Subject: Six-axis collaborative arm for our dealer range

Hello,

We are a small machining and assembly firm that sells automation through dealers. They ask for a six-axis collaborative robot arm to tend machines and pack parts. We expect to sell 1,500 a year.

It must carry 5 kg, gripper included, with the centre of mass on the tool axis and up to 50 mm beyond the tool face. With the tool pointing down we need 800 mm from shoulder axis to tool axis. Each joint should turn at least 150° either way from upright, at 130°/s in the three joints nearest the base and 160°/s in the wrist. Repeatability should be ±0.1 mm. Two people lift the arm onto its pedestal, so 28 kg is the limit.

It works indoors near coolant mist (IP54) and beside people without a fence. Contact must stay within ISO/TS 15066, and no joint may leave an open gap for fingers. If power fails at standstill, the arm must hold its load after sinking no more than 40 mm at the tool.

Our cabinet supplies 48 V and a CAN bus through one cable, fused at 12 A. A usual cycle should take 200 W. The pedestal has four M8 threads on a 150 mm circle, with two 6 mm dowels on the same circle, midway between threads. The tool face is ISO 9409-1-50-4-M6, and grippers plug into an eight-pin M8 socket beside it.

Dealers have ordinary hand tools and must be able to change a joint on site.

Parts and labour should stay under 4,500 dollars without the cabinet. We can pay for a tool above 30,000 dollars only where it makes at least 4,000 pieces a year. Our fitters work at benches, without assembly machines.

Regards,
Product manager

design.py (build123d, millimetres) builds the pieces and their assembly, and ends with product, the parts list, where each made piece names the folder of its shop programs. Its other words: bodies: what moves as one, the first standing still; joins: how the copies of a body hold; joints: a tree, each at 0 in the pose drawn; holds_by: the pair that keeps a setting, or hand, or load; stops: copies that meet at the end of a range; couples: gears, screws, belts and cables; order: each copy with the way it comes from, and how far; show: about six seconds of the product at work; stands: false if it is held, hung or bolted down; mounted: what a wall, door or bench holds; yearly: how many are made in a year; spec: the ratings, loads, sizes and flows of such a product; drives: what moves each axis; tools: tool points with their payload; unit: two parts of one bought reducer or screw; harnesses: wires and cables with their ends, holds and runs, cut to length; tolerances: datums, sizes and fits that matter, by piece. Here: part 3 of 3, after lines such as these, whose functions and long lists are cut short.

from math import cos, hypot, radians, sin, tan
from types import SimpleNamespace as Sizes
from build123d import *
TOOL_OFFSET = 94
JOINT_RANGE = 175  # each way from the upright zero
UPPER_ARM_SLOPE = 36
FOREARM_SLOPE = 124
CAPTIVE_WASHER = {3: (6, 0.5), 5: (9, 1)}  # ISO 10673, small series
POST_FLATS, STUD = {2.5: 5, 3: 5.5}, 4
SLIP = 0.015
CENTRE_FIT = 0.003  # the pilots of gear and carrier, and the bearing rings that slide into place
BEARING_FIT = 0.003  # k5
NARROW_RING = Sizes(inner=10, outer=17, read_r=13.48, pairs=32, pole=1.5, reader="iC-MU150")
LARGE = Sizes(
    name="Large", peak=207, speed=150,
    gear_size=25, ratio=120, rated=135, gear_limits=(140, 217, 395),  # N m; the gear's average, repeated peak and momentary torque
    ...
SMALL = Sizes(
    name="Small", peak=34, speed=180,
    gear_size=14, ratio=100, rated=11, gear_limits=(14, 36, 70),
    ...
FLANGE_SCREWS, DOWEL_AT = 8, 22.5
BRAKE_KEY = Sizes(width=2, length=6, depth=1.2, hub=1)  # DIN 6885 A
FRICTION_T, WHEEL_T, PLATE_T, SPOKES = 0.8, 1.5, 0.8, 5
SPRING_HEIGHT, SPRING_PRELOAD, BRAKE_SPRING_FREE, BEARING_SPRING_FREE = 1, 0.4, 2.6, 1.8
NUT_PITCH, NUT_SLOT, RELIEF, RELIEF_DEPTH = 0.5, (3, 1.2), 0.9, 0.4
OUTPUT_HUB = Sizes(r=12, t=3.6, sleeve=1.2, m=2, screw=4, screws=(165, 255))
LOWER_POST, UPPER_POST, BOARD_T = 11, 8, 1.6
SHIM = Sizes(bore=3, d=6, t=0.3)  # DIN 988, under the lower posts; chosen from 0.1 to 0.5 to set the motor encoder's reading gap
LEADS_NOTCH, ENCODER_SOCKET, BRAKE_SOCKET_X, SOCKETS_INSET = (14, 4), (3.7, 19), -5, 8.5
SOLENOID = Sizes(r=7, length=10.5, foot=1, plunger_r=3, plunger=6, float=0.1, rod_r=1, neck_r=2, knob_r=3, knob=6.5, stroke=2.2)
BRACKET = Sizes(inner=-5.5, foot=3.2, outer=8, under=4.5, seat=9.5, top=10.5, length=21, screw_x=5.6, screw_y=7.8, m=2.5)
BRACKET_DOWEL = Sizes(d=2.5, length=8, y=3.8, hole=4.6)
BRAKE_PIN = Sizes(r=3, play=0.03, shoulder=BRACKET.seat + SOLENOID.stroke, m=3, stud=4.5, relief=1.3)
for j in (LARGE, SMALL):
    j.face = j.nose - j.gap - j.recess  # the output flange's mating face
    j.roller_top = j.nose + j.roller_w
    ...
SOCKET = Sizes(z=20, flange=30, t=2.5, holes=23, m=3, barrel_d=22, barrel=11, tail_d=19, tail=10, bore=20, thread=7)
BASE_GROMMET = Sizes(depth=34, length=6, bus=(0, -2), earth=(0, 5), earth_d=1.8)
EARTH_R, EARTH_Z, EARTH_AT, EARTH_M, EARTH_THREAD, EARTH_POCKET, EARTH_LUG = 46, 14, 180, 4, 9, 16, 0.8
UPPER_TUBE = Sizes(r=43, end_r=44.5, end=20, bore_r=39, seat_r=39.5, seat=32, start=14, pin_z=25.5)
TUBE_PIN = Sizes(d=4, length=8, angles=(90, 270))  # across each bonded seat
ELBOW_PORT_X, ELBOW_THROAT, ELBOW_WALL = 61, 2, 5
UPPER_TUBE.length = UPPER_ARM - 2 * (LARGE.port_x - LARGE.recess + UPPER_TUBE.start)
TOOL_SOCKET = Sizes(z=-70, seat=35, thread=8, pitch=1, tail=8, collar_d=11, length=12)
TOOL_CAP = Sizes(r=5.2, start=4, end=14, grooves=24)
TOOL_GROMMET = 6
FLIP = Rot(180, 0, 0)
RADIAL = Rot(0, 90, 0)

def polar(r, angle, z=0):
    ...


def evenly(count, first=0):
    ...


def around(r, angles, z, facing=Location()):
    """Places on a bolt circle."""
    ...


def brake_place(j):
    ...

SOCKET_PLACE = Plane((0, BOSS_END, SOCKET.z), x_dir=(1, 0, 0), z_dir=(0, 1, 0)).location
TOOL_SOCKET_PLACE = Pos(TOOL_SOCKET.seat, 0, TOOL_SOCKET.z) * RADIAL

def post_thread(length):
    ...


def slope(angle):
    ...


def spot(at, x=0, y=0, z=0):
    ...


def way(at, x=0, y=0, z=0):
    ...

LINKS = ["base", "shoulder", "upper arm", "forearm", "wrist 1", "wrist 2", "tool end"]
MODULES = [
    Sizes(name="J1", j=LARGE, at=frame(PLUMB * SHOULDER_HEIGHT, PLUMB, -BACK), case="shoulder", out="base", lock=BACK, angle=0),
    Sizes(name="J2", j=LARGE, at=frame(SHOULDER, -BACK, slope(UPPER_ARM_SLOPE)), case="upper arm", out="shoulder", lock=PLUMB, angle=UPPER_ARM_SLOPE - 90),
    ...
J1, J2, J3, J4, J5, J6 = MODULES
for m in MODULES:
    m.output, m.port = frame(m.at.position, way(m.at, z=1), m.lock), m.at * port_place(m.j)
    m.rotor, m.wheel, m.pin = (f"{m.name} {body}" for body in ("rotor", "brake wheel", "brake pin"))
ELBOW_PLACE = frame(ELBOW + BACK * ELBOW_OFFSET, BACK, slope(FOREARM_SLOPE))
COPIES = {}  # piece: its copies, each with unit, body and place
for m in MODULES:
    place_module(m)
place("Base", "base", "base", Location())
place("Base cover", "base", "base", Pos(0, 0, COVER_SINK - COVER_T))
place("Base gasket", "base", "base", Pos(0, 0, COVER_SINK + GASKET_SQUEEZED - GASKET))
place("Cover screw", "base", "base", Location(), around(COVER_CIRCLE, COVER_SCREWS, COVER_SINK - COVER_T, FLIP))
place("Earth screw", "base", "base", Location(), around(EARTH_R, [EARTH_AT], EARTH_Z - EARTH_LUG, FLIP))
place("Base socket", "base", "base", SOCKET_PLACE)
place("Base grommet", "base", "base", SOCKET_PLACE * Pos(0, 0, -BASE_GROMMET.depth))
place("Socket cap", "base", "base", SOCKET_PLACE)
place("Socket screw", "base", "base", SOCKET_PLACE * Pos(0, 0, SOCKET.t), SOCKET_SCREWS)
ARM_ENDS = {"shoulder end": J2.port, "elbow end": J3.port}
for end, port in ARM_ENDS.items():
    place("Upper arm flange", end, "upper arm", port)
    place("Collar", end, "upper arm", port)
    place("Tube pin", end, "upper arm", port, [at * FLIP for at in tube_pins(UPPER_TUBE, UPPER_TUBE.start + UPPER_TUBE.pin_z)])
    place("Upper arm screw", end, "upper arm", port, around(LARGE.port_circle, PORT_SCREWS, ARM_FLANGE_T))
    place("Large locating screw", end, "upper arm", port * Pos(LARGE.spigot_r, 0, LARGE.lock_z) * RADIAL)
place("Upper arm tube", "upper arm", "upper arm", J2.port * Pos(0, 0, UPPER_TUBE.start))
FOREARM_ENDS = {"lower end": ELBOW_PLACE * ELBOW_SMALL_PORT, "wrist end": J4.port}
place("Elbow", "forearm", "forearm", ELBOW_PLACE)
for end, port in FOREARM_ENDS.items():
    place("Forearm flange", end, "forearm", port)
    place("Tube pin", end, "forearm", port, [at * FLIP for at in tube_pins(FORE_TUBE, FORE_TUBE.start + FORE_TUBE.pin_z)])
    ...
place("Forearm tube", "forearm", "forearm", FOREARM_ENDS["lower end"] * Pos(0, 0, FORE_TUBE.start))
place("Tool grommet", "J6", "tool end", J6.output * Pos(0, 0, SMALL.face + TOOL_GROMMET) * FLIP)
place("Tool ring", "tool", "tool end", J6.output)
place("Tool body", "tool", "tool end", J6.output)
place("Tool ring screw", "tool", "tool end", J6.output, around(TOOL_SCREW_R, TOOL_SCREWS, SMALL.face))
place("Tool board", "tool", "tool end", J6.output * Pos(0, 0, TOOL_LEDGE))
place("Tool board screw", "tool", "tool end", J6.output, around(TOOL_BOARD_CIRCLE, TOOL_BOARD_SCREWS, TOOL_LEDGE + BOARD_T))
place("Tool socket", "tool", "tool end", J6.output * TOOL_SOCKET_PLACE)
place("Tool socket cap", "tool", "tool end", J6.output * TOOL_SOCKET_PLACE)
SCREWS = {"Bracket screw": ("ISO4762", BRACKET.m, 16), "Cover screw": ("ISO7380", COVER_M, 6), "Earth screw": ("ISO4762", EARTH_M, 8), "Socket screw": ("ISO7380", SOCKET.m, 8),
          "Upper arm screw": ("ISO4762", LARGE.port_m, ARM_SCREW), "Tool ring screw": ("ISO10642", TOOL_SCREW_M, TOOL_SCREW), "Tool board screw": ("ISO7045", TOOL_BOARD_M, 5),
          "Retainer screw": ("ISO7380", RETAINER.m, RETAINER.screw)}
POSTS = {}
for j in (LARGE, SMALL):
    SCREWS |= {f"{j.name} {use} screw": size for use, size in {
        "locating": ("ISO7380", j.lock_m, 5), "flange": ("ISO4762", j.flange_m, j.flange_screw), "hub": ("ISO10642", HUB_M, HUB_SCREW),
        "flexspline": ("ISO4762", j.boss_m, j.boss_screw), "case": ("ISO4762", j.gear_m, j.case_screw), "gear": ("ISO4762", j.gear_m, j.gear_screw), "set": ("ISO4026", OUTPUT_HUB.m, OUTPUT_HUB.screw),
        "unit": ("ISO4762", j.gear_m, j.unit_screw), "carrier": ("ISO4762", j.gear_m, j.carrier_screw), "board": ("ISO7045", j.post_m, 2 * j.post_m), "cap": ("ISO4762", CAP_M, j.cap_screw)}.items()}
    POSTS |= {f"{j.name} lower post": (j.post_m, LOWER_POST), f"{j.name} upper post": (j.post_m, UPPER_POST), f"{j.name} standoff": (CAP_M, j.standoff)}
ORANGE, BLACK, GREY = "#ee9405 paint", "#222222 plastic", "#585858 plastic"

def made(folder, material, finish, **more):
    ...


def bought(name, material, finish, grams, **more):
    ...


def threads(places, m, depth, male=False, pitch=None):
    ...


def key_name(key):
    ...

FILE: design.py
def module_pieces(j):
    size, pick = j.name.lower(), lambda large, small: large if j is LARGE else small
    gear = "strain wave reducer, high-torque cup component set {}, {} to 1, {} N m average, {} repeated peak, {} momentary, hollow keyed wave generator".format(j.gear_size, j.ratio, *j.gear_limits)
    motor = f"frameless torque motor {2 * j.gear_r:g} x {j.stack}, 48 V, {pick('1.5 N m at 10 A, 3 N m peak, 3600 rpm', '0.42 N m, 3800 rpm')}"
    ring = lambda r: f"axial magnetic nonius encoder ring {2 * r.outer:g} x {2 * r.inner:g}, {r.pairs} and {r.pairs - 1} pole pairs, {r.pole} mm poles, steel back"
    nut = lambda male: threads([Pos(0, 0, j.shaft_end)], 2 * j.shaft_r, j.shaft_end - j.spring_top, male, NUT_PITCH)
    roller = f"sealed bolted crossed roller bearing {2 * j.shaft_bore_r:g} x {2 * j.roller_r} x {j.roller_w}"
    steady = f"thin section ball bearing {pick('6702', 'MR128')}-2RS, {j.tube_d} x {j.tube_bearing[0]} x {j.tube_bearing[1]}"
    pieces = {
        "housing": made(f"{size}_housing", "aluminium A380", ORANGE),
        "cap": made(f"{size}_cap", "PC-ABS", BLACK),
        "cap gasket": made(f"{size}_gasket", "foam", "black rubber"),
        "sliding ring": made(f"{size}_sliding_ring", "acetal (POM)", BLACK, flexible=True),
        "sealing band": made(f"{size}_band", "rubber NBR", "black rubber"),
        "board grommet": made(f"{size}_board_grommet", "rubber NBR", "black rubber"),
        "port grommet": made(f"{size}_port_grommet", "rubber NBR", "black rubber"),
        "output flange": made(f"{size}_flange", "aluminium 7075-T6", "black anodised aluminium"),
        "tube hub": made(f"{size}_tube_hub", "aluminium 6061-T6", "aluminium"),
        "wire tube": made(f"{size}_wire_tube", "stainless steel 304", "stainless steel"),
        "gear case": made(f"{size}_gear_case", "aluminium 6061-T6", "aluminium"),
        "front plate": made(f"{size}_front_plate", "aluminium 6061-T6", "aluminium"),
        "motor shaft": made(f"{size}_motor_shaft", "steel C45", "steel", threads=nut(True)),
        "carrier": made(f"{size}_carrier", "aluminium 6061-T6", "aluminium"),
        "bearing retainer": made(f"{size}_bearing_retainer", "spring steel", "blackened steel"),
        "brake hub": made(f"{size}_brake_hub", "alloy steel 42CrMo4", "blackened steel"),
        "brake wheel": made(f"{size}_brake_wheel", "alloy steel 42CrMo4", "blackened steel"),
        "pressure plate": made(f"{size}_pressure_plate", "stainless steel 430", "stainless steel"),
        "encoder hub": made(f"{size}_encoder_hub", "aluminium 6061-T6", "aluminium", threads=nut(False)),
        "output hub": made(f"{size}_output_hub", "aluminium 6061-T6", "aluminium"),
        "encoder board": made(f"{size}_encoder_board", "FR4", "green plastic"),
        "drive board": made(f"{size}_drive_board", "FR4", "green plastic"),
        "roller bearing outer ring": bought(roller, "bearing steel", "blackened steel", pick(560, 185)),
        "roller bearing inner ring": bought(roller, "bearing steel", "steel", pick(630, 150), threads=threads(around(j.flange_circle, evenly(FLANGE_SCREWS), j.nose, FLIP), j.flange_m, j.roller_thread)
                                            + threads(around(j.boss_circle, evenly(j.boss_n), j.roller_top), j.boss_m, j.roller_thread)),
        "circular spline": bought(gear, "cast iron", "grey steel", pick(210, 45)),
        "flexspline": bought(gear, "alloy steel", "bright steel", pick(78, 17)),
        "wave generator": bought(gear, "bearing steel", "bright steel", pick(126, 27)),
        "cam key": bought(key_name(j.key), "steel C45", "steel", pick(0.7, 0.2)),
        "circlip": bought(f"shaft circlip DIN 471 {2 * j.cam_r:g} x {j.clip.t}", "spring steel", "blackened steel", pick(1.8, 0.6), flexible=True),
        "friction ring": bought(f"torque limiter friction washer {2 * j.friction_r:g} x {2 * j.friction_bore_r:g} x {FRICTION_T}, dry organic lining, friction 0.35 to 0.45", "phenolic friction lining", "#4a3f35 plastic", pick(0.7, 0.3)),
        "port screw": bought(f"hexagon head screw with captive washer ISO 10644 M{j.port_m}x{j.port_screw}, class 8.8", "steel", "blackened steel", pick(3.8, 1),
                             threads=threads([Location()], j.port_m, j.port_screw - CAPTIVE_WASHER[j.port_m][1], True)),
        "stator": bought(motor, "laminated silicon steel", "steel", pick(291, 69)),
        "windings": bought(motor, "copper, potted", "copper", pick(170, 43)),
        "rotor": bought(motor, "steel ring with neodymium magnets", "nickel", pick(191, 49)),
        "motor bearing outer ring": {"bought": f"BEARING {j.bearing}"},
        "motor bearing inner ring": {"bought": f"BEARING {j.bearing}"},
        "tube bearing outer ring": bought(steady, "bearing steel", "steel", pick(2.2, 0.7)),
        "tube bearing inner ring": bought(steady, "bearing steel", "steel", pick(1.4, 0.4)),
        "lip seal": bought(f"rotary shaft seal {2 * j.shaft_r:g} x {j.seal[0]} x {j.seal[1]}, type G, nbr", "rubber", "black rubber", pick(2.3, 0.8)),
        "O-ring": {"bought": f"ORING {2 * j.gear_r - 1.6 * j.cord:g}x{j.cord}"},
        "preload spring": bought(f"wave spring washer for bearing {j.bearing}, free height {BEARING_SPRING_FREE}, {pick(65, 25)} N at {SPRING_HEIGHT} mm", "spring steel", "bright steel", pick(0.5, 0.25), flexible=True),
        "tube spring": bought(f"wave spring washer for {j.tube_bearing[0]} mm bore, free height {BEARING_SPRING_FREE}, 7 N at {SPRING_HEIGHT} mm", "spring steel", "bright steel", pick(0.07, 0.03), flexible=True),
        "brake spring": bought(f"wave spring washer for {2 * j.brake_r:g} mm shaft, free height {BRAKE_SPRING_FREE}, {j.brake_newtons} N at {SPRING_HEIGHT} mm", "spring steel", "bright steel", pick(1.65, 0.35), flexible=True),
        "motor encoder ring": bought(ring(j.motor_ring), "steel, bonded ferrite", "black", pick(9.5, 5)),
        "output encoder ring": bought(ring(NARROW_RING), "steel, bonded ferrite", "black", 5),
        "wire bush": bought(f"flanged cable bushing, {j.tube_d - 2 * j.tube_wall:g} bore", "nylon", BLACK, pick(0.3, 0.2)),
        "dowel": {"bought": f"ISO2338 {j.dowel[0]}x{j.dowel[1]}"},
        "flexspline dowel": {"bought": f"ISO2338 {j.boss_pin[0]}x{j.boss_pin[1]}"},
    }
    return {f"{j.name} {piece}": entry for piece, entry in pieces.items()}


SOLENOID_NAME = "pull solenoid 14 x 10.5 with foot and hand knob, 12 V 2 W, 32 W for 30 ms, 1 N return spring, stroke 2.2"
PIECES = {
    "Base": made("base", "aluminium A356", "#3c3c3c paint"),
    "Base cover": made("base_cover", "aluminium 5052-H32", "aluminium"),
    "Base gasket": made("base_gasket", "foam", "black rubber"),
    "Base grommet": made("base_grommet", "rubber NBR", "black rubber"),
    "Base socket": bought("square flange circular socket, shell 14, 5 pins, 250 V 15 A, with gasket", "brass", "brass", 42, threads=threads([Pos(0, 0, SOCKET.barrel)], SOCKET.barrel_d, 8, True, 1)),
    "Socket cap": bought("screw-on dust cap for circular socket, shell 14", "brass", "brass", 18, threads=threads([Pos(0, 0, SOCKET.barrel)], SOCKET.barrel_d, 6, False, 1)),
    "Upper arm tube": made("upper_arm_tube", "aluminium 6061-T6", ORANGE),

    "Upper arm flange": made("upper_arm_flange", "aluminium 6061-T6", "aluminium"),
    "Tube pin": bought(f"grooved pin ISO 8740 {TUBE_PIN.d} x {TUBE_PIN.length}", "stainless steel", ORANGE, 0.8),  # driven flush and painted over
    "Collar": made("collar", "PC-ABS", GREY),
    "Elbow": made("elbow", "aluminium A356", ORANGE),
    "Forearm tube": made("forearm_tube", "aluminium 6061-T6", ORANGE),
    "Forearm flange": made("forearm_flange", "aluminium 7075-T6", "black anodised aluminium"),
    "Forearm band": made("small_band", "rubber NBR", "#4a4a4a rubber"),
    "Tool grommet": made("tool_grommet", "rubber NBR", "black rubber"),
    "Tool ring": made("tool_ring", "aluminium 6061-T6", "#dcdcdc paint"),
    "Tool body": made("tool_body", "aluminium 6061-T6", "#dcdcdc paint"),
    "Tool board": made("tool_board", "FR4", "green plastic"),
    "Tool socket": bought("circular connector M8 A, 8 pins, panel, front mount, 30 V, 1.5 A, with leads", "brass", "nickel", 7,
                          threads=threads([Location(), Pos(0, 0, TOOL_SOCKET.length)], TOOL_SOCKET.thread, TOOL_SOCKET.tail, True, TOOL_SOCKET.pitch)),
    "Tool socket cap": bought("knurled screw-on dust cap for M8 connector", "brass", "nickel", 3, threads=threads([Pos(0, 0, TOOL_SOCKET.length)], TOOL_SOCKET.thread, TOOL_SOCKET.length - TOOL_CAP.start, False, TOOL_SOCKET.pitch)),
    "Solenoid bracket": made("solenoid_bracket", "aluminium 6061-T6", "aluminium"),
    "Bracket dowel": {"bought": f"ISO2338 {BRACKET_DOWEL.d}x{BRACKET_DOWEL.length}"},
    "Brake key": bought(key_name(BRAKE_KEY), "steel C45", "steel", 0.2),
    "Post shim": bought(f"shim ring {SHIM.bore} x {SHIM.d} x {SHIM.t}, steel, DIN 988", "steel", "bright steel", 0.05),
    "Brake solenoid": bought(SOLENOID_NAME, "steel, copper", "nickel", 10),
    "Solenoid plunger": bought(SOLENOID_NAME, "steel", "nickel", 2, threads=threads([Pos(0, 0, BRAKE_PIN.shoulder) * FLIP], BRAKE_PIN.m, BRAKE_PIN.stud + 0.8)),
    "Brake pin": made("brake_pin", "alloy steel 42CrMo4", "steel", threads=threads([Pos(0, 0, BRAKE_PIN.shoulder + BRAKE_PIN.stud)], BRAKE_PIN.m, BRAKE_PIN.stud - BRAKE_PIN.relief, True)),
    **module_pieces(LARGE),
    **module_pieces(SMALL),
    **{piece: {"bought": f"{standard} M{m:g}x{length:g}", "finish": "steel" if standard in ("ISO10642", "ISO7045") else "blackened steel"} for piece, (standard, m, length) in SCREWS.items()},
    **{piece: bought(f"male-female hexagon standoff M{m:g} x {length} + {STUD}, {POST_FLATS[m]} across flats, nickel-plated brass", "brass", "nickel", round(0.007 * POST_FLATS[m] ** 2 * length, 1),
                     threads=threads([Location()], m, STUD, True) + threads([Pos(0, 0, length)], m, post_thread(length))) for piece, (m, length) in POSTS.items()},
}


# ---- Joins and order of assembly

def named(unit, *pieces):
    """The copies of these pieces in one module or arm end."""
    return [copy.name for piece in pieces for size in ("", "Large ", "Small ") for copy in COPIES.get(size + piece, ()) if copy.unit == unit]


def module_joins(m):
    # The band is stretched on ("press"), and its pull closes the slit sliding ring ("clamp")
    pairs = [("stator", "housing", "glue"), ("rotor", "motor shaft", "glue"), ("Bracket dowel", "Solenoid bracket", "press"), ("lip seal", "front plate", "press"),
             ("cam key", "motor shaft", "press"), ("circlip", "motor shaft", "snap"), ("motor encoder ring", "encoder hub", "glue"), ("tube bearing inner ring", "wire tube", "glue"),
             ("output encoder ring", "output hub", "glue"), ("flexspline dowel", "roller bearing inner ring", "press"), ("wire tube", "tube hub", "glue"), ("dowel", "roller bearing inner ring", "press"),
             ("wire bush", "tube hub", "glue"), ("cap gasket", "housing", "glue"), ("sliding ring", "output flange", "clamp"), ("sealing band", "sliding ring", "press"),
             ("Tool grommet", "tube hub", "press"), ("board grommet", "drive board", "snap"), ("port grommet", "carrier", "snap")]
    joins = [[copy, *named(m.name, other), how] for piece, other, how in pairs for copy in named(m.name, piece)]
    return joins + [[named(m.name, "motor bearing inner ring")[0], *named(m.name, "motor shaft"), "press"]]


JOINS = [["Base grommet-1", "Base-1", "press"], ["Base gasket-1", "Base-1", "glue"], *(join for m in MODULES for join in module_joins(m))]
for end in ARM_ENDS:
    JOINS += [[*named(end, "Upper arm flange"), "Upper arm tube-1", "glue"], [*named(end, "Collar", "Upper arm flange"), "snap"]]
    JOINS += [[pin, "Upper arm tube-1", "press"] for pin in named(end, "Tube pin")]
for end in FOREARM_ENDS:
    JOINS += [[*named(end, "Forearm flange"), "Forearm tube-1", "glue"], [*named(end, "sliding ring", "Forearm flange"), "clamp"], [*named(end, "Forearm band", "sliding ring"), "press"]]
    JOINS += [[pin, "Forearm tube-1", "press"] for pin in named(end, "Tube pin")]


def put(what, side=None, travel=0, **more):
    return {"put": what, **({"from": side, "travel": travel} if side else {}), **more}


def module_steps(m):
    """One drive module, built on the bench."""
    of = lambda *pieces: named(m.name, *pieces)
    rear, front, far = way(m.at, z=1), way(m.at, z=-1), m.j.top - m.j.face + 10
    bearings = list(zip(of("motor bearing inner ring"), of("motor bearing outer ring")))
    lower_ring, upper_ring = of("friction ring")
    key_way = [[1.3 * v for v in way(m.at, x=1)], [30 * v for v in rear]]
    return [
        {"group": f"{m.name} shaft", "steps": [put(of("motor shaft")), put(of("rotor"), front, 70), put(bearings[0], front, 40)]},
        {"group": f"{m.name} input", "steps": [put(of("front plate")), put(of("O-ring"), rear, 25), put(of("lip seal"), rear, 20), put(of("preload spring"), rear, 20), put([f"@{m.name} shaft"], rear, 40),
                                               put(of("cam key"), way(m.at, x=1), 40), put(of("wave generator"), front, 25), put(of("circlip"), front, 10)]},
        # The two splines are meshed in plain sight, outside the housing; the wave generator goes in last, turned slowly by its shaft.
        {"group": f"{m.name} gear unit", "steps": [put(of("roller bearing outer ring", "roller bearing inner ring")), put(of("dowel"), front, 15), put(of("flexspline dowel"), rear, 15),
                                                   put(of("flexspline"), rear, 15), put(of("flexspline screw"), rear, 50), put(of("gear case"), rear, 40), put(of("unit screw"), front, 30),
                                                   put(of("circular spline"), rear, 25), put([f"@{m.name} input"], rear, 30), put(of("gear screw"), rear, 90)]},
        {"group": f"{m.name} rear bearing", "steps": [put(of("carrier")), put(bearings[1], rear, 15), put(of("bearing retainer"), rear, 15), put(of("Retainer screw"), rear, 15)]},
        {"group": f"{m.name} tube", "steps": [put(of("tube hub")), put(of("wire tube"), rear, 15), put(of("wire bush", "Tool grommet"), front, 10)]},
        {"group": f"{m.name} nut", "steps": [put(of("encoder hub")), put(of("motor encoder ring"), rear, 10)]},
        {"group": f"{m.name} output encoder", "steps": [put(of("output hub")), put(of("output encoder ring"), front, 10)]},
        {"group": f"{m.name} bracket", "steps": [put(of("Solenoid bracket")), put(of("Bracket dowel"), front, 10)]},
        {"group": f"{m.name} solenoid", "steps": [put(of("Brake solenoid", "Solenoid plunger")), put(of("Brake pin"), front, 10)]},
        put(of("housing")), put(of("stator", "windings"), front, far), put([f"@{m.name} gear unit"], front, far),
        *(put(of(piece), front, 60) for piece in ("case screw", "output flange", "flange screw")),
        put([f"@{m.name} rear bearing"], rear, 50), put(of("carrier screw"), rear, 50), put(of("Brake key"), path=key_way), put(of("brake hub"), rear, 50),
        put([lower_ring], rear, 40), put(of("brake wheel"), rear, 40), put([upper_ring], rear, 40),
        *(put(of(piece), rear, 40) for piece in ("pressure plate", "brake spring")), put([f"@{m.name} nut"], rear, 40),
        put([f"@{m.name} tube"], front, far), put(of("hub screw"), front, 20),
        put([f"@{m.name} bracket"], rear, 40), put([f"@{m.name} solenoid"], rear, 40),
        *(put(of(piece), rear, 50) for piece in ("Bracket screw", "port grommet", "standoff", "Post shim", "lower post", "tube spring")),
        put(of("tube bearing outer ring", "tube bearing inner ring"), rear, 40), put(of("encoder board"), rear, 50), put(of("upper post"), rear, 50),
        put([f"@{m.name} output encoder"], rear, 40), *(put([screw], way(m.at, *polar(1, a)), 10) for screw, a in zip(of("set screw"), OUTPUT_HUB.screws)),
        *(put(of(piece), rear, 50) for piece in ("drive board", "board screw", "board grommet")),
    ]


def standing_screws(unit, flange):
    """The hexagon screws go loosely into a port before it meets its flange; a spanner tightens them through the gap after the twist"""
    return put(named(unit, "port screw"), way(flange, z=1), 25)


def connect(group, unit, j, flange, side):
    """The screw heads pass the keyholes and a twist traps them. side: 1 if the group brings the flange, -1 if it brings the port."""
    return [put([f"@{group}"], way(flange, z=side), 40, turn={"at": spot(flange), "axis": way(flange, z=1), "angle": -side * j.twist}),
            put(named(unit, "locating screw"), way(flange, x=1), 15),
            put(named(unit, "sliding ring"), in_place="opened"),
            put(named(unit, "sealing band", "Forearm band"), in_place="opened")]  # a closed band, which waits on the limb beside the gap and is pulled over it


def pinning(ends):
    return [put([copy.name], way(copy.at, z=-1), 15) for copy in COPIES["Tube pin"] if copy.unit in ends]


def arm_end_steps(end, module):
    out = way(ARM_ENDS[end], z=1)
    return [*module_steps(module), put(named(end, "Upper arm flange"), out, 20), put(named(end, "Upper arm screw"), out, 60),
            put(named(end, "locating screw"), way(ARM_ENDS[end], x=1), 15), put(named(end, "Collar"), out, 50)]


ALONG_ARM, ALONG_FOREARM, TOOL_UP = list(slope(UPPER_ARM_SLOPE)), list(slope(FOREARM_SLOPE)), way(J6.at, z=1)
ORDER = [
    put(["Base-1"]), put(["Base grommet-1"], [0, 1, 0], 40), put(["Base socket-1"], [0, 1, 0], 20), put(named("base", "Socket screw"), [0, 1, 0], 20), put(["Earth screw-1"], [0, 0, -1], 30), standing_screws("J1", J1.output),
    {"group": "J1", "steps": [*module_steps(J1), standing_screws("J2", J2.output)]}, *connect("J1", "J1", LARGE, J1.output, 1),
    {"group": "J2", "steps": arm_end_steps("shoulder end", J2)}, *connect("J2", "J2", LARGE, J2.output, 1),
    put(["Upper arm tube-1"], ALONG_ARM, 40), *pinning(["shoulder end"]),
    {"group": "J3", "steps": arm_end_steps("elbow end", J3)}, put(["@J3"], ALONG_ARM, 40), *pinning(["elbow end"]),
    {"group": "elbow", "steps": [put(["Elbow-1"]), standing_screws("J3", J3.output), standing_screws("lower end", FOREARM_ENDS["lower end"])]}, *connect("elbow", "J3", LARGE, J3.output, -1),
    {"group": "forearm", "steps": [put(["Forearm flange-1"]), put(["Forearm tube-1"], ALONG_FOREARM, 35), put(["Forearm flange-2"], ALONG_FOREARM, 35), *pinning(FOREARM_ENDS)]},
    *connect("forearm", "lower end", SMALL, FOREARM_ENDS["lower end"], 1),
    {"group": "J4", "steps": [*module_steps(J4), standing_screws("wrist end", J4.port)]}, *connect("J4", "wrist end", SMALL, J4.port, -1),
    {"group": "J5", "steps": [*module_steps(J5), standing_screws("J4", J4.output)]}, *connect("J5", "J4", SMALL, J4.output, -1),
    {"group": "J6", "steps": [*module_steps(J6), standing_screws("J5", J5.output)]}, *connect("J6", "J5", SMALL, J5.output, -1),
    {"group": "tool", "steps": [put(["Tool body-1"]), put(["Tool board-1"], TOOL_UP, 30), put(named("tool", "Tool board screw"), TOOL_UP, 30), put(["Tool socket-1"], way(J6.output, x=1), 20),
                                put(["Tool ring-1"], TOOL_UP, 15), put(named("tool", "Tool ring screw"), TOOL_UP, 25), standing_screws("J6", J6.output)]},
    *connect("tool", "J6", SMALL, J6.output, -1),
    *(put(named(m.name, piece), way(m.at, z=1), 60) for m in MODULES for piece in ("cap gasket", "cap", "cap screw")),
    put(["Base gasket-1"], [0, 0, -1], 15), put(["Base cover-1"], [0, 0, -1], 15), put(named("base", "Cover screw"), [0, 0, -1], 15), put(["Socket cap-1"], [0, 1, 0], 15),
    put(["Tool socket cap-1"], way(J6.output, x=1), 15),
]


# ---- Wiring
# 48 V, 200 W in a usual cycle and 12 A at the peak, comes from the cabinet, which has a 12 A fuse, the braking resistor and the stop circuit. It runs from
# the base socket through each drive board's two terminals (J1 at the edge, J2 at the centre) to the tool board; the CAN pair runs beside it (J3, J4).
# The wrist's thinner wires start behind a 5 A fuse, at terminal J8 of the elbow's board. A suppressor diode on each board takes surges and a swapped pair.
# Each drive board steps down to 12 V 0.6 A for its gate drivers and to 5 V 0.4 A for its encoders, and drops that to 3.3 V 0.15 A for its controller.
# Motor: three half bridges, J5 (large 10 A rated, 20 A peak, MR30; small 2 A, 6 A, Micro-Fit). Both encoders: SPI, J6. Brake solenoid: a low-side switch, J7,
# which gives it 48 V for 30 ms and then pulses it at an eighth; without power its spring drops the pin. The branch has a 250 mA time-lag fuse, which bears
# the pulse and the 83 mA that hold the pin, and opens on the 0.67 A of a stuck switch; plug and leads bear 1 A.
# The power wires end in ferrules. The terminals of the AWG16 pairs take 1.5 mm2 with a ferrule, those of the AWG20 and AWG22 pairs 0.75.
# Behind a 2 A fuse the tool board makes 24 V 0.8 A for the tool, and 3.3 V.
# The bus is of fine-stranded torsion wire: a large joint twists it by 1260 degrees a metre, a small one by 1700.

POWER, BUS = {"+48V": "red", "GND": "black"}, {"CAN_H": "blue", "CAN_L": "white"}
WRIST_SUPPLY, BRAKE_SUPPLY = "+48V_FUSED", "+48V_BRAKE"
SAME_BUS = "no need: both sockets carry the same bus"
PHASES, COIL = {"U": "yellow", "V": "green", "W": "blue"}, {BRAKE_SUPPLY: "red", "BRAKE": "black"}
ENCODER_LINES = {"+5V": "red", "GND": "black", "SCK": "yellow", "MOSI": "green", "MISO": "blue", "CS_MOTOR": "white", "CS_OUTPUT": "grey"}
TOOL_LINES = {"GND": "white", "+24V": "brown", "DIO0": "green", "DIO1": "yellow", "DIO2": "grey", "DIO3": "pink", "AI0": "blue", "AI1": "red"}


def harness(name, after, start, stop, via, lines, size, amps, holds=None, **more):
    return {"name": name, "after": after, "ends": {"a": start, "b": stop}, "holds": holds or {}, "runs": [{"via": ["a", *via, "b"], **more}],
            "wires": [[net, f"a.{pin}", f"b.{pin}", f"{size} {colour}", amps] for pin, (net, colour) in enumerate(lines.items(), 1)]}


def socket(m, ref, **more):
    return {"board": named(m.name, "drive board")[0], "ref": ref, **more}


def leads(copy, at, pitch, by="lead"):
    """The wires leave along z and stand in a row along y."""
    return {"on": copy, "by": by, "at": spot(at), "out": way(at, z=1), "row": way(at, y=1), "pitch": pitch}


def module_harnesses(m):
    j, (windings, carrier, solenoid, reader, board) = m.j, named(m.name, "windings", "carrier", "Brake solenoid", "encoder board", "drive board")
    winding = m.at * Rot(0, 0, j.leads_at) * Pos(j.gear_r - j.stator_rim - 2, 0, j.stack_top + j.end_turns) * Rot(0, 30, 0)
    coil = m.at * Pos(polar(j.pin_r, j.brake_at, j.carrier_top + BRACKET.seat + SOLENOID.length / 2)) * Rot(0, 0, 55) * Pos(SOLENOID.r, 0, 0) * RADIAL
    over_edge = lambda x: [spot(m.at, x, j.board_r - 2, j.board_z), spot(m.at, x, j.board_r - 5, j.board_z + 11)]
    in_slot = m.at * Rot(0, 0, j.leads_at) * Pos(j.pin_r + j.leads_clear, j.leads_slot / 2 - 2.5, j.carrier_top - 1) * Rot(0, 45, 0)
    silicone = {"by": "glue", "on": carrier, "at": spot(in_slot), "along": way(in_slot, z=1), "after": carrier}  # keeps the leads off the brake wheel
    to_slot, motor, encoders, brake = j.lead_lengths
    return [harness(f"{m.name} motor", windings, leads(windings, winding, 2.2), socket(m, "J5", after=board), [to_slot, "slot", motor], PHASES, f"AWG{j.phase_gauge} PTFE flex", j.phase_amps, {"slot": silicone}),
            harness(f"{m.name} encoders", reader, {"board": reader, "ref": "J1"}, socket(m, "J6", after=board), [encoders, *over_edge(ENCODER_SOCKET[0])], ENCODER_LINES, "AWG30 PTFE", 0.13),
            harness(f"{m.name} brake", board, leads(solenoid, coil, 1), socket(m, "J7"), [brake, *over_edge(BRAKE_SOCKET_X)], COIL, "AWG30 PTFE", 0.08)]


def grip(copy, at):
    return {"by": copy, "at": spot(at), "along": way(at, z=1)}


def by_tube(m, gauge):
    """The power and CAN ends at the centre of a drive board, their free lengths, their grommet, and the way on down the wire tube."""
    j, x = m.j, m.j.board_ways[gauge]
    power = socket(m, "J8", out=way(m.at, x=-1)) if m is J3 else socket(m, "J2", out=way(m.at, x=1))
    return Sizes(ends=(power, socket(m, "J4", fitted_in_place=True, keyed=SAME_BUS)), tails=(26 if gauge == 16 else 14, 26) if j is LARGE else (14, 27),
                 hold=grip(*named(m.name, "board grommet"), m.at * Pos(x, 0, j.board_z + BOARD_T / 2)), points=[spot(m.at, z=j.nose if m is J6 else j.face)])


def by_port(m, gauge):
    """The same at the edge of a drive board, with the grommet in the carrier and the way on out of the port."""
    j = m.j
    return Sizes(ends=(socket(m, "J1", out=way(m.at, x=1)), socket(m, "J3", keyed=SAME_BUS)), tails=(38, 52) if j is LARGE else (34, 45),
                 hold=grip(*named(m.name, "port grommet"), m.at * Pos(j.wire_x, j.port_ways[gauge], (j.deck + j.carrier_top) / 2)), points=[spot(m.at, j.port_x - j.recess - 4)])


def by_base():
    ends = [leads("Base socket-1", SOCKET_PLACE * Pos(0, y, -SOCKET.tail) * FLIP * Rot(0, 0, 90), 6, "solder") for y in (-4, 1.5)]
    return Sizes(ends=ends, tails=(19, 20), hold=grip("Base grommet-1", IN_BASE_GROMMET * Pos(BASE_GROMMET.bus)), points=[[0, 12, SOCKET.z + 10]])


def by_tool():
    return Sizes(ends=[{"board": "Tool board-1", "ref": ref} for ref in ("J1", "J2")], tails=(54, 56),
                 hold=grip("Tool grommet-1", J6.at * Pos(0, 0, SMALL.face + TOOL_GROMMET / 2)), points=[])


def link(name, laid, connected, near, far, gauge, amps, via, holds=(), **more):
    """The bus from one board to the next, laid at one step and connected at another. The CAN pair is twisted all along, not only at its tails"""
    ends, holds, runs = {}, dict(holds), [{"via": ["near", via[0], *near.points, *via[1:], *far.points, "far"], **more}]
    for side, stop, when in (("near", near, {}), ("far", far, {"after": connected})):
        ends |= {f"{side} power": stop.ends[0] | when, f"{side} CAN": stop.ends[1] | when}
        holds[side] = stop.hold | when
        runs += [[side, stop.tails[0], f"{side} power"], {"via": [side, stop.tails[1], f"{side} CAN"], "cover": "twisted"}]
    fused = {"+48V": f"{WRIST_SUPPLY}>+48V"} if near.ends[0].get("ref") == "J8" else {}
    wires = [[fused.get(net, net), f"near {pair}.{pin}", f"far {pair}.{pin}", f"AWG{size} PTFE flex {colour}", load]
             for pair, lines, size, load in (("power", POWER, gauge, amps), ("CAN", BUS, 24 if gauge == 16 else 26, 0.05)) for pin, (net, colour) in enumerate(lines.items(), 1)]
    return {"name": name, "after": laid, "ends": ends, "holds": holds, "runs": runs, "wires": wires}


IN_UPPER_ARM = {end: {"by": "tape", "on": "Upper arm tube-1", "at": spot(J3.port, 0, 2.2 - UPPER_TUBE.bore_r, depth), "along": ALONG_ARM} for end, depth in zip(ARM_ENDS, (195, 80))}
IN_BASE_GROMMET = SOCKET_PLACE * Pos(0, 0, BASE_GROMMET.length / 2 - BASE_GROMMET.depth)
EARTH_RING = {"on": "Base-1", "by": f"ring M{EARTH_M}", "at": list(polar(EARTH_R, EARTH_AT, EARTH_Z)), "out": list(polar(-1, EARTH_AT)), "row": [0, 0, -1]}
HARNESSES = [
    *(found for m in MODULES for found in module_harnesses(m)),
    link("Base to J1", "@J1", "@J1", by_base(), by_tube(J1, 16), 16, 4.2, [210]),
    link("J1 to J2", "@J2", "@J2", by_port(J1, 16), by_tube(J2, 16), 16, 3.6, [188]),
    link("J2 to J3", "Upper arm tube-1", "@J3", by_port(J2, 16), by_port(J3, 16), 16, 2.4, [140, "shoulder end", 116, "elbow end", 142], IN_UPPER_ARM, cover="ties"),
    link("J3 to J4", "@forearm", "@J4", by_tube(J3, 20), by_port(J4, 20), 20, 1.6, [550, spot(ELBOW_PLACE, 15, 0, -14), spot(ELBOW_PLACE, ELBOW_PORT_X)]),
    link("J4 to J5", "@J5", "@J5", by_tube(J4, 20), by_port(J5, 20), 20, 1.2, [136]),
    link("J5 to J6", "@J6", "@J6", by_tube(J5, 20), by_port(J6, 20), 20, 0.8, [136]),
    link("Tool to J6", "@J6", "@J6", by_tool(), by_tube(J6, 20), 22, 0.5, [107]),
    harness("Earth", "Earth screw-1", leads("Base socket-1", SOCKET_PLACE * Pos(0, 5, -SOCKET.tail) * FLIP, 1, "solder"), EARTH_RING, [19, "grommet", 80], {"PE": "green-yellow"}, "AWG16 PTFE", 0,
            {"grommet": grip("Base grommet-1", IN_BASE_GROMMET * Pos(BASE_GROMMET.earth))}),
    harness("Tool socket", "Tool socket-1", leads("Tool socket-1", J6.output * TOOL_SOCKET_PLACE * Pos(0, 0, -TOOL_SOCKET.tail) * Rot(0, 180, 0), 0.75),
            {"board": "Tool board-1", "ref": "J3", "fitted_in_place": True}, [21], TOOL_LINES, "AWG30 PTFE", 0.4),
]

TOLERANCES = {
    "Large output flange": {"features": [  # dowel and pilot enter the roller bearing together
        {"at": spot(Rot(0, 0, DOWEL_AT), LARGE.flange_circle, z=LARGE.face + LARGE.flange_t), "size": "H7", "position": 0.02},
        {"at": [LARGE.pilot_r - SLIP, 0, LARGE.nose + 1], "size": "h6", "position": 0.02}]},
    **{f"{j.name} housing": {"features": [{"at": [0, j.lip_r, j.deck - 0.5], "size": "H7"}]} for j in (LARGE, SMALL)},
    **{f"{j.name} carrier": {"features": [{"at": [0, j.lip_r - CENTRE_FIT, j.deck - 0.5], "size": "h6"}]} for j in (LARGE, SMALL)},
    **{f"{j.name} motor shaft": {"features": [{"at": [0, j.shaft_r + BEARING_FIT, j.front_top - 1], "size": "js5"}]} for j in (LARGE, SMALL)},  # drawn at the middle of k5
}

product = {
    "name": "Six-axis collaborative robot arm, 5 kg",
    "yearly": 1500,
    "pieces": PIECES,
    "bodies": {body: [copy.name for found in COPIES.values() for copy in found if copy.body == body] for body in LINKS + [body for m in MODULES for body in (m.rotor, m.wheel, m.pin)]},
    "joins": JOINS,
    "joints": [
        *({"name": m.name, "type": "hinge", "on": LINKS[k], "moves": LINKS[k + 1], "at": spot(m.at), "axis": way(m.at, z=1), "range": [-JOINT_RANGE - m.angle, JOINT_RANGE - m.angle]} for k, m in enumerate(MODULES)),
        *({"name": m.rotor, "type": "hinge", "on": m.case, "moves": m.rotor, "at": spot(m.at), "axis": way(m.at, z=1)} for m in MODULES),
        *({"name": m.wheel, "type": "hinge", "on": m.rotor, "moves": m.wheel, "at": spot(m.at), "axis": way(m.at, z=1),  # slips when the pin stops it at speed
           "holds_by": named(m.name, "friction ring", "brake wheel")[1:]} for m in MODULES),
        *({"name": m.pin, "type": "slide", "on": m.case, "moves": m.pin, "at": spot(m.at * brake_place(m.j)), "axis": way(m.at, z=-1), "range": [0, SOLENOID.stroke],
           "holds_by": named(m.name, "Brake solenoid", "Solenoid plunger")} for m in MODULES),
    ],
    "stops": [{"joint": m.pin, "at": end, "between": named(m.name, "Solenoid plunger", "Brake solenoid")} for m in MODULES for end in (0, SOLENOID.stroke)],
    "couples": [{"follows": m.rotor, "drive": m.name, "ratio": m.j.ratio if m.out == LINKS[k] else -m.j.ratio, "between": named(m.name, "wave generator", "flexspline"), "unit": True} for k, m in enumerate(MODULES)],
    "drives": [{"joint": m.name, "by": named(m.name, "stator", "rotor"), "rated": m.j.rated, "peak": m.j.peak, "speed": m.j.speed, "brake": True} for m in MODULES],
    "tools": [{"on": "Tool body-1", "at": spot(J6.at, z=-TOOL_OFFSET), "payload_kg": 5}],
    "harnesses": HARNESSES,
    "order": ORDER,
    "show": [
        {"move": {"J1": 70, "J2": 70, "J3": 5, "J4": 79, "J5": 4, "J6": 0}, "seconds": 1.3},
        {"move": {"J1": 70, "J2": 90, "J3": 10, "J4": 104, "J5": 4, "J6": -60}, "seconds": 0.7},
        {"move": {"J1": 70, "J2": 60, "J3": -10, "J4": 54, "J5": 4, "J6": -60}, "seconds": 0.7},
        {"move": {"J1": -110, "J2": 60, "J3": -25, "J4": 39, "J5": -60, "J6": 120}, "seconds": 1.8},
        {"move": {"J1": -110, "J2": 95, "J3": -5, "J4": 94, "J5": 4, "J6": 120}, "seconds": 0.8},
        {"move": {"J1": 0, "J2": 0, "J3": 0, "J4": 0, "J5": 0, "J6": 0}, "seconds": 1.4},
    ],
    "tolerances": TOLERANCES,
    "stands": False,
    "mounted": ["Base-1"],
    "spec": {"grams": 24000, "volts": 48, "watts": 200, "ip": 54, "mates": [["Tool body-1", "PCD 50"], ["Base-1", "PCD 150"]]},
}
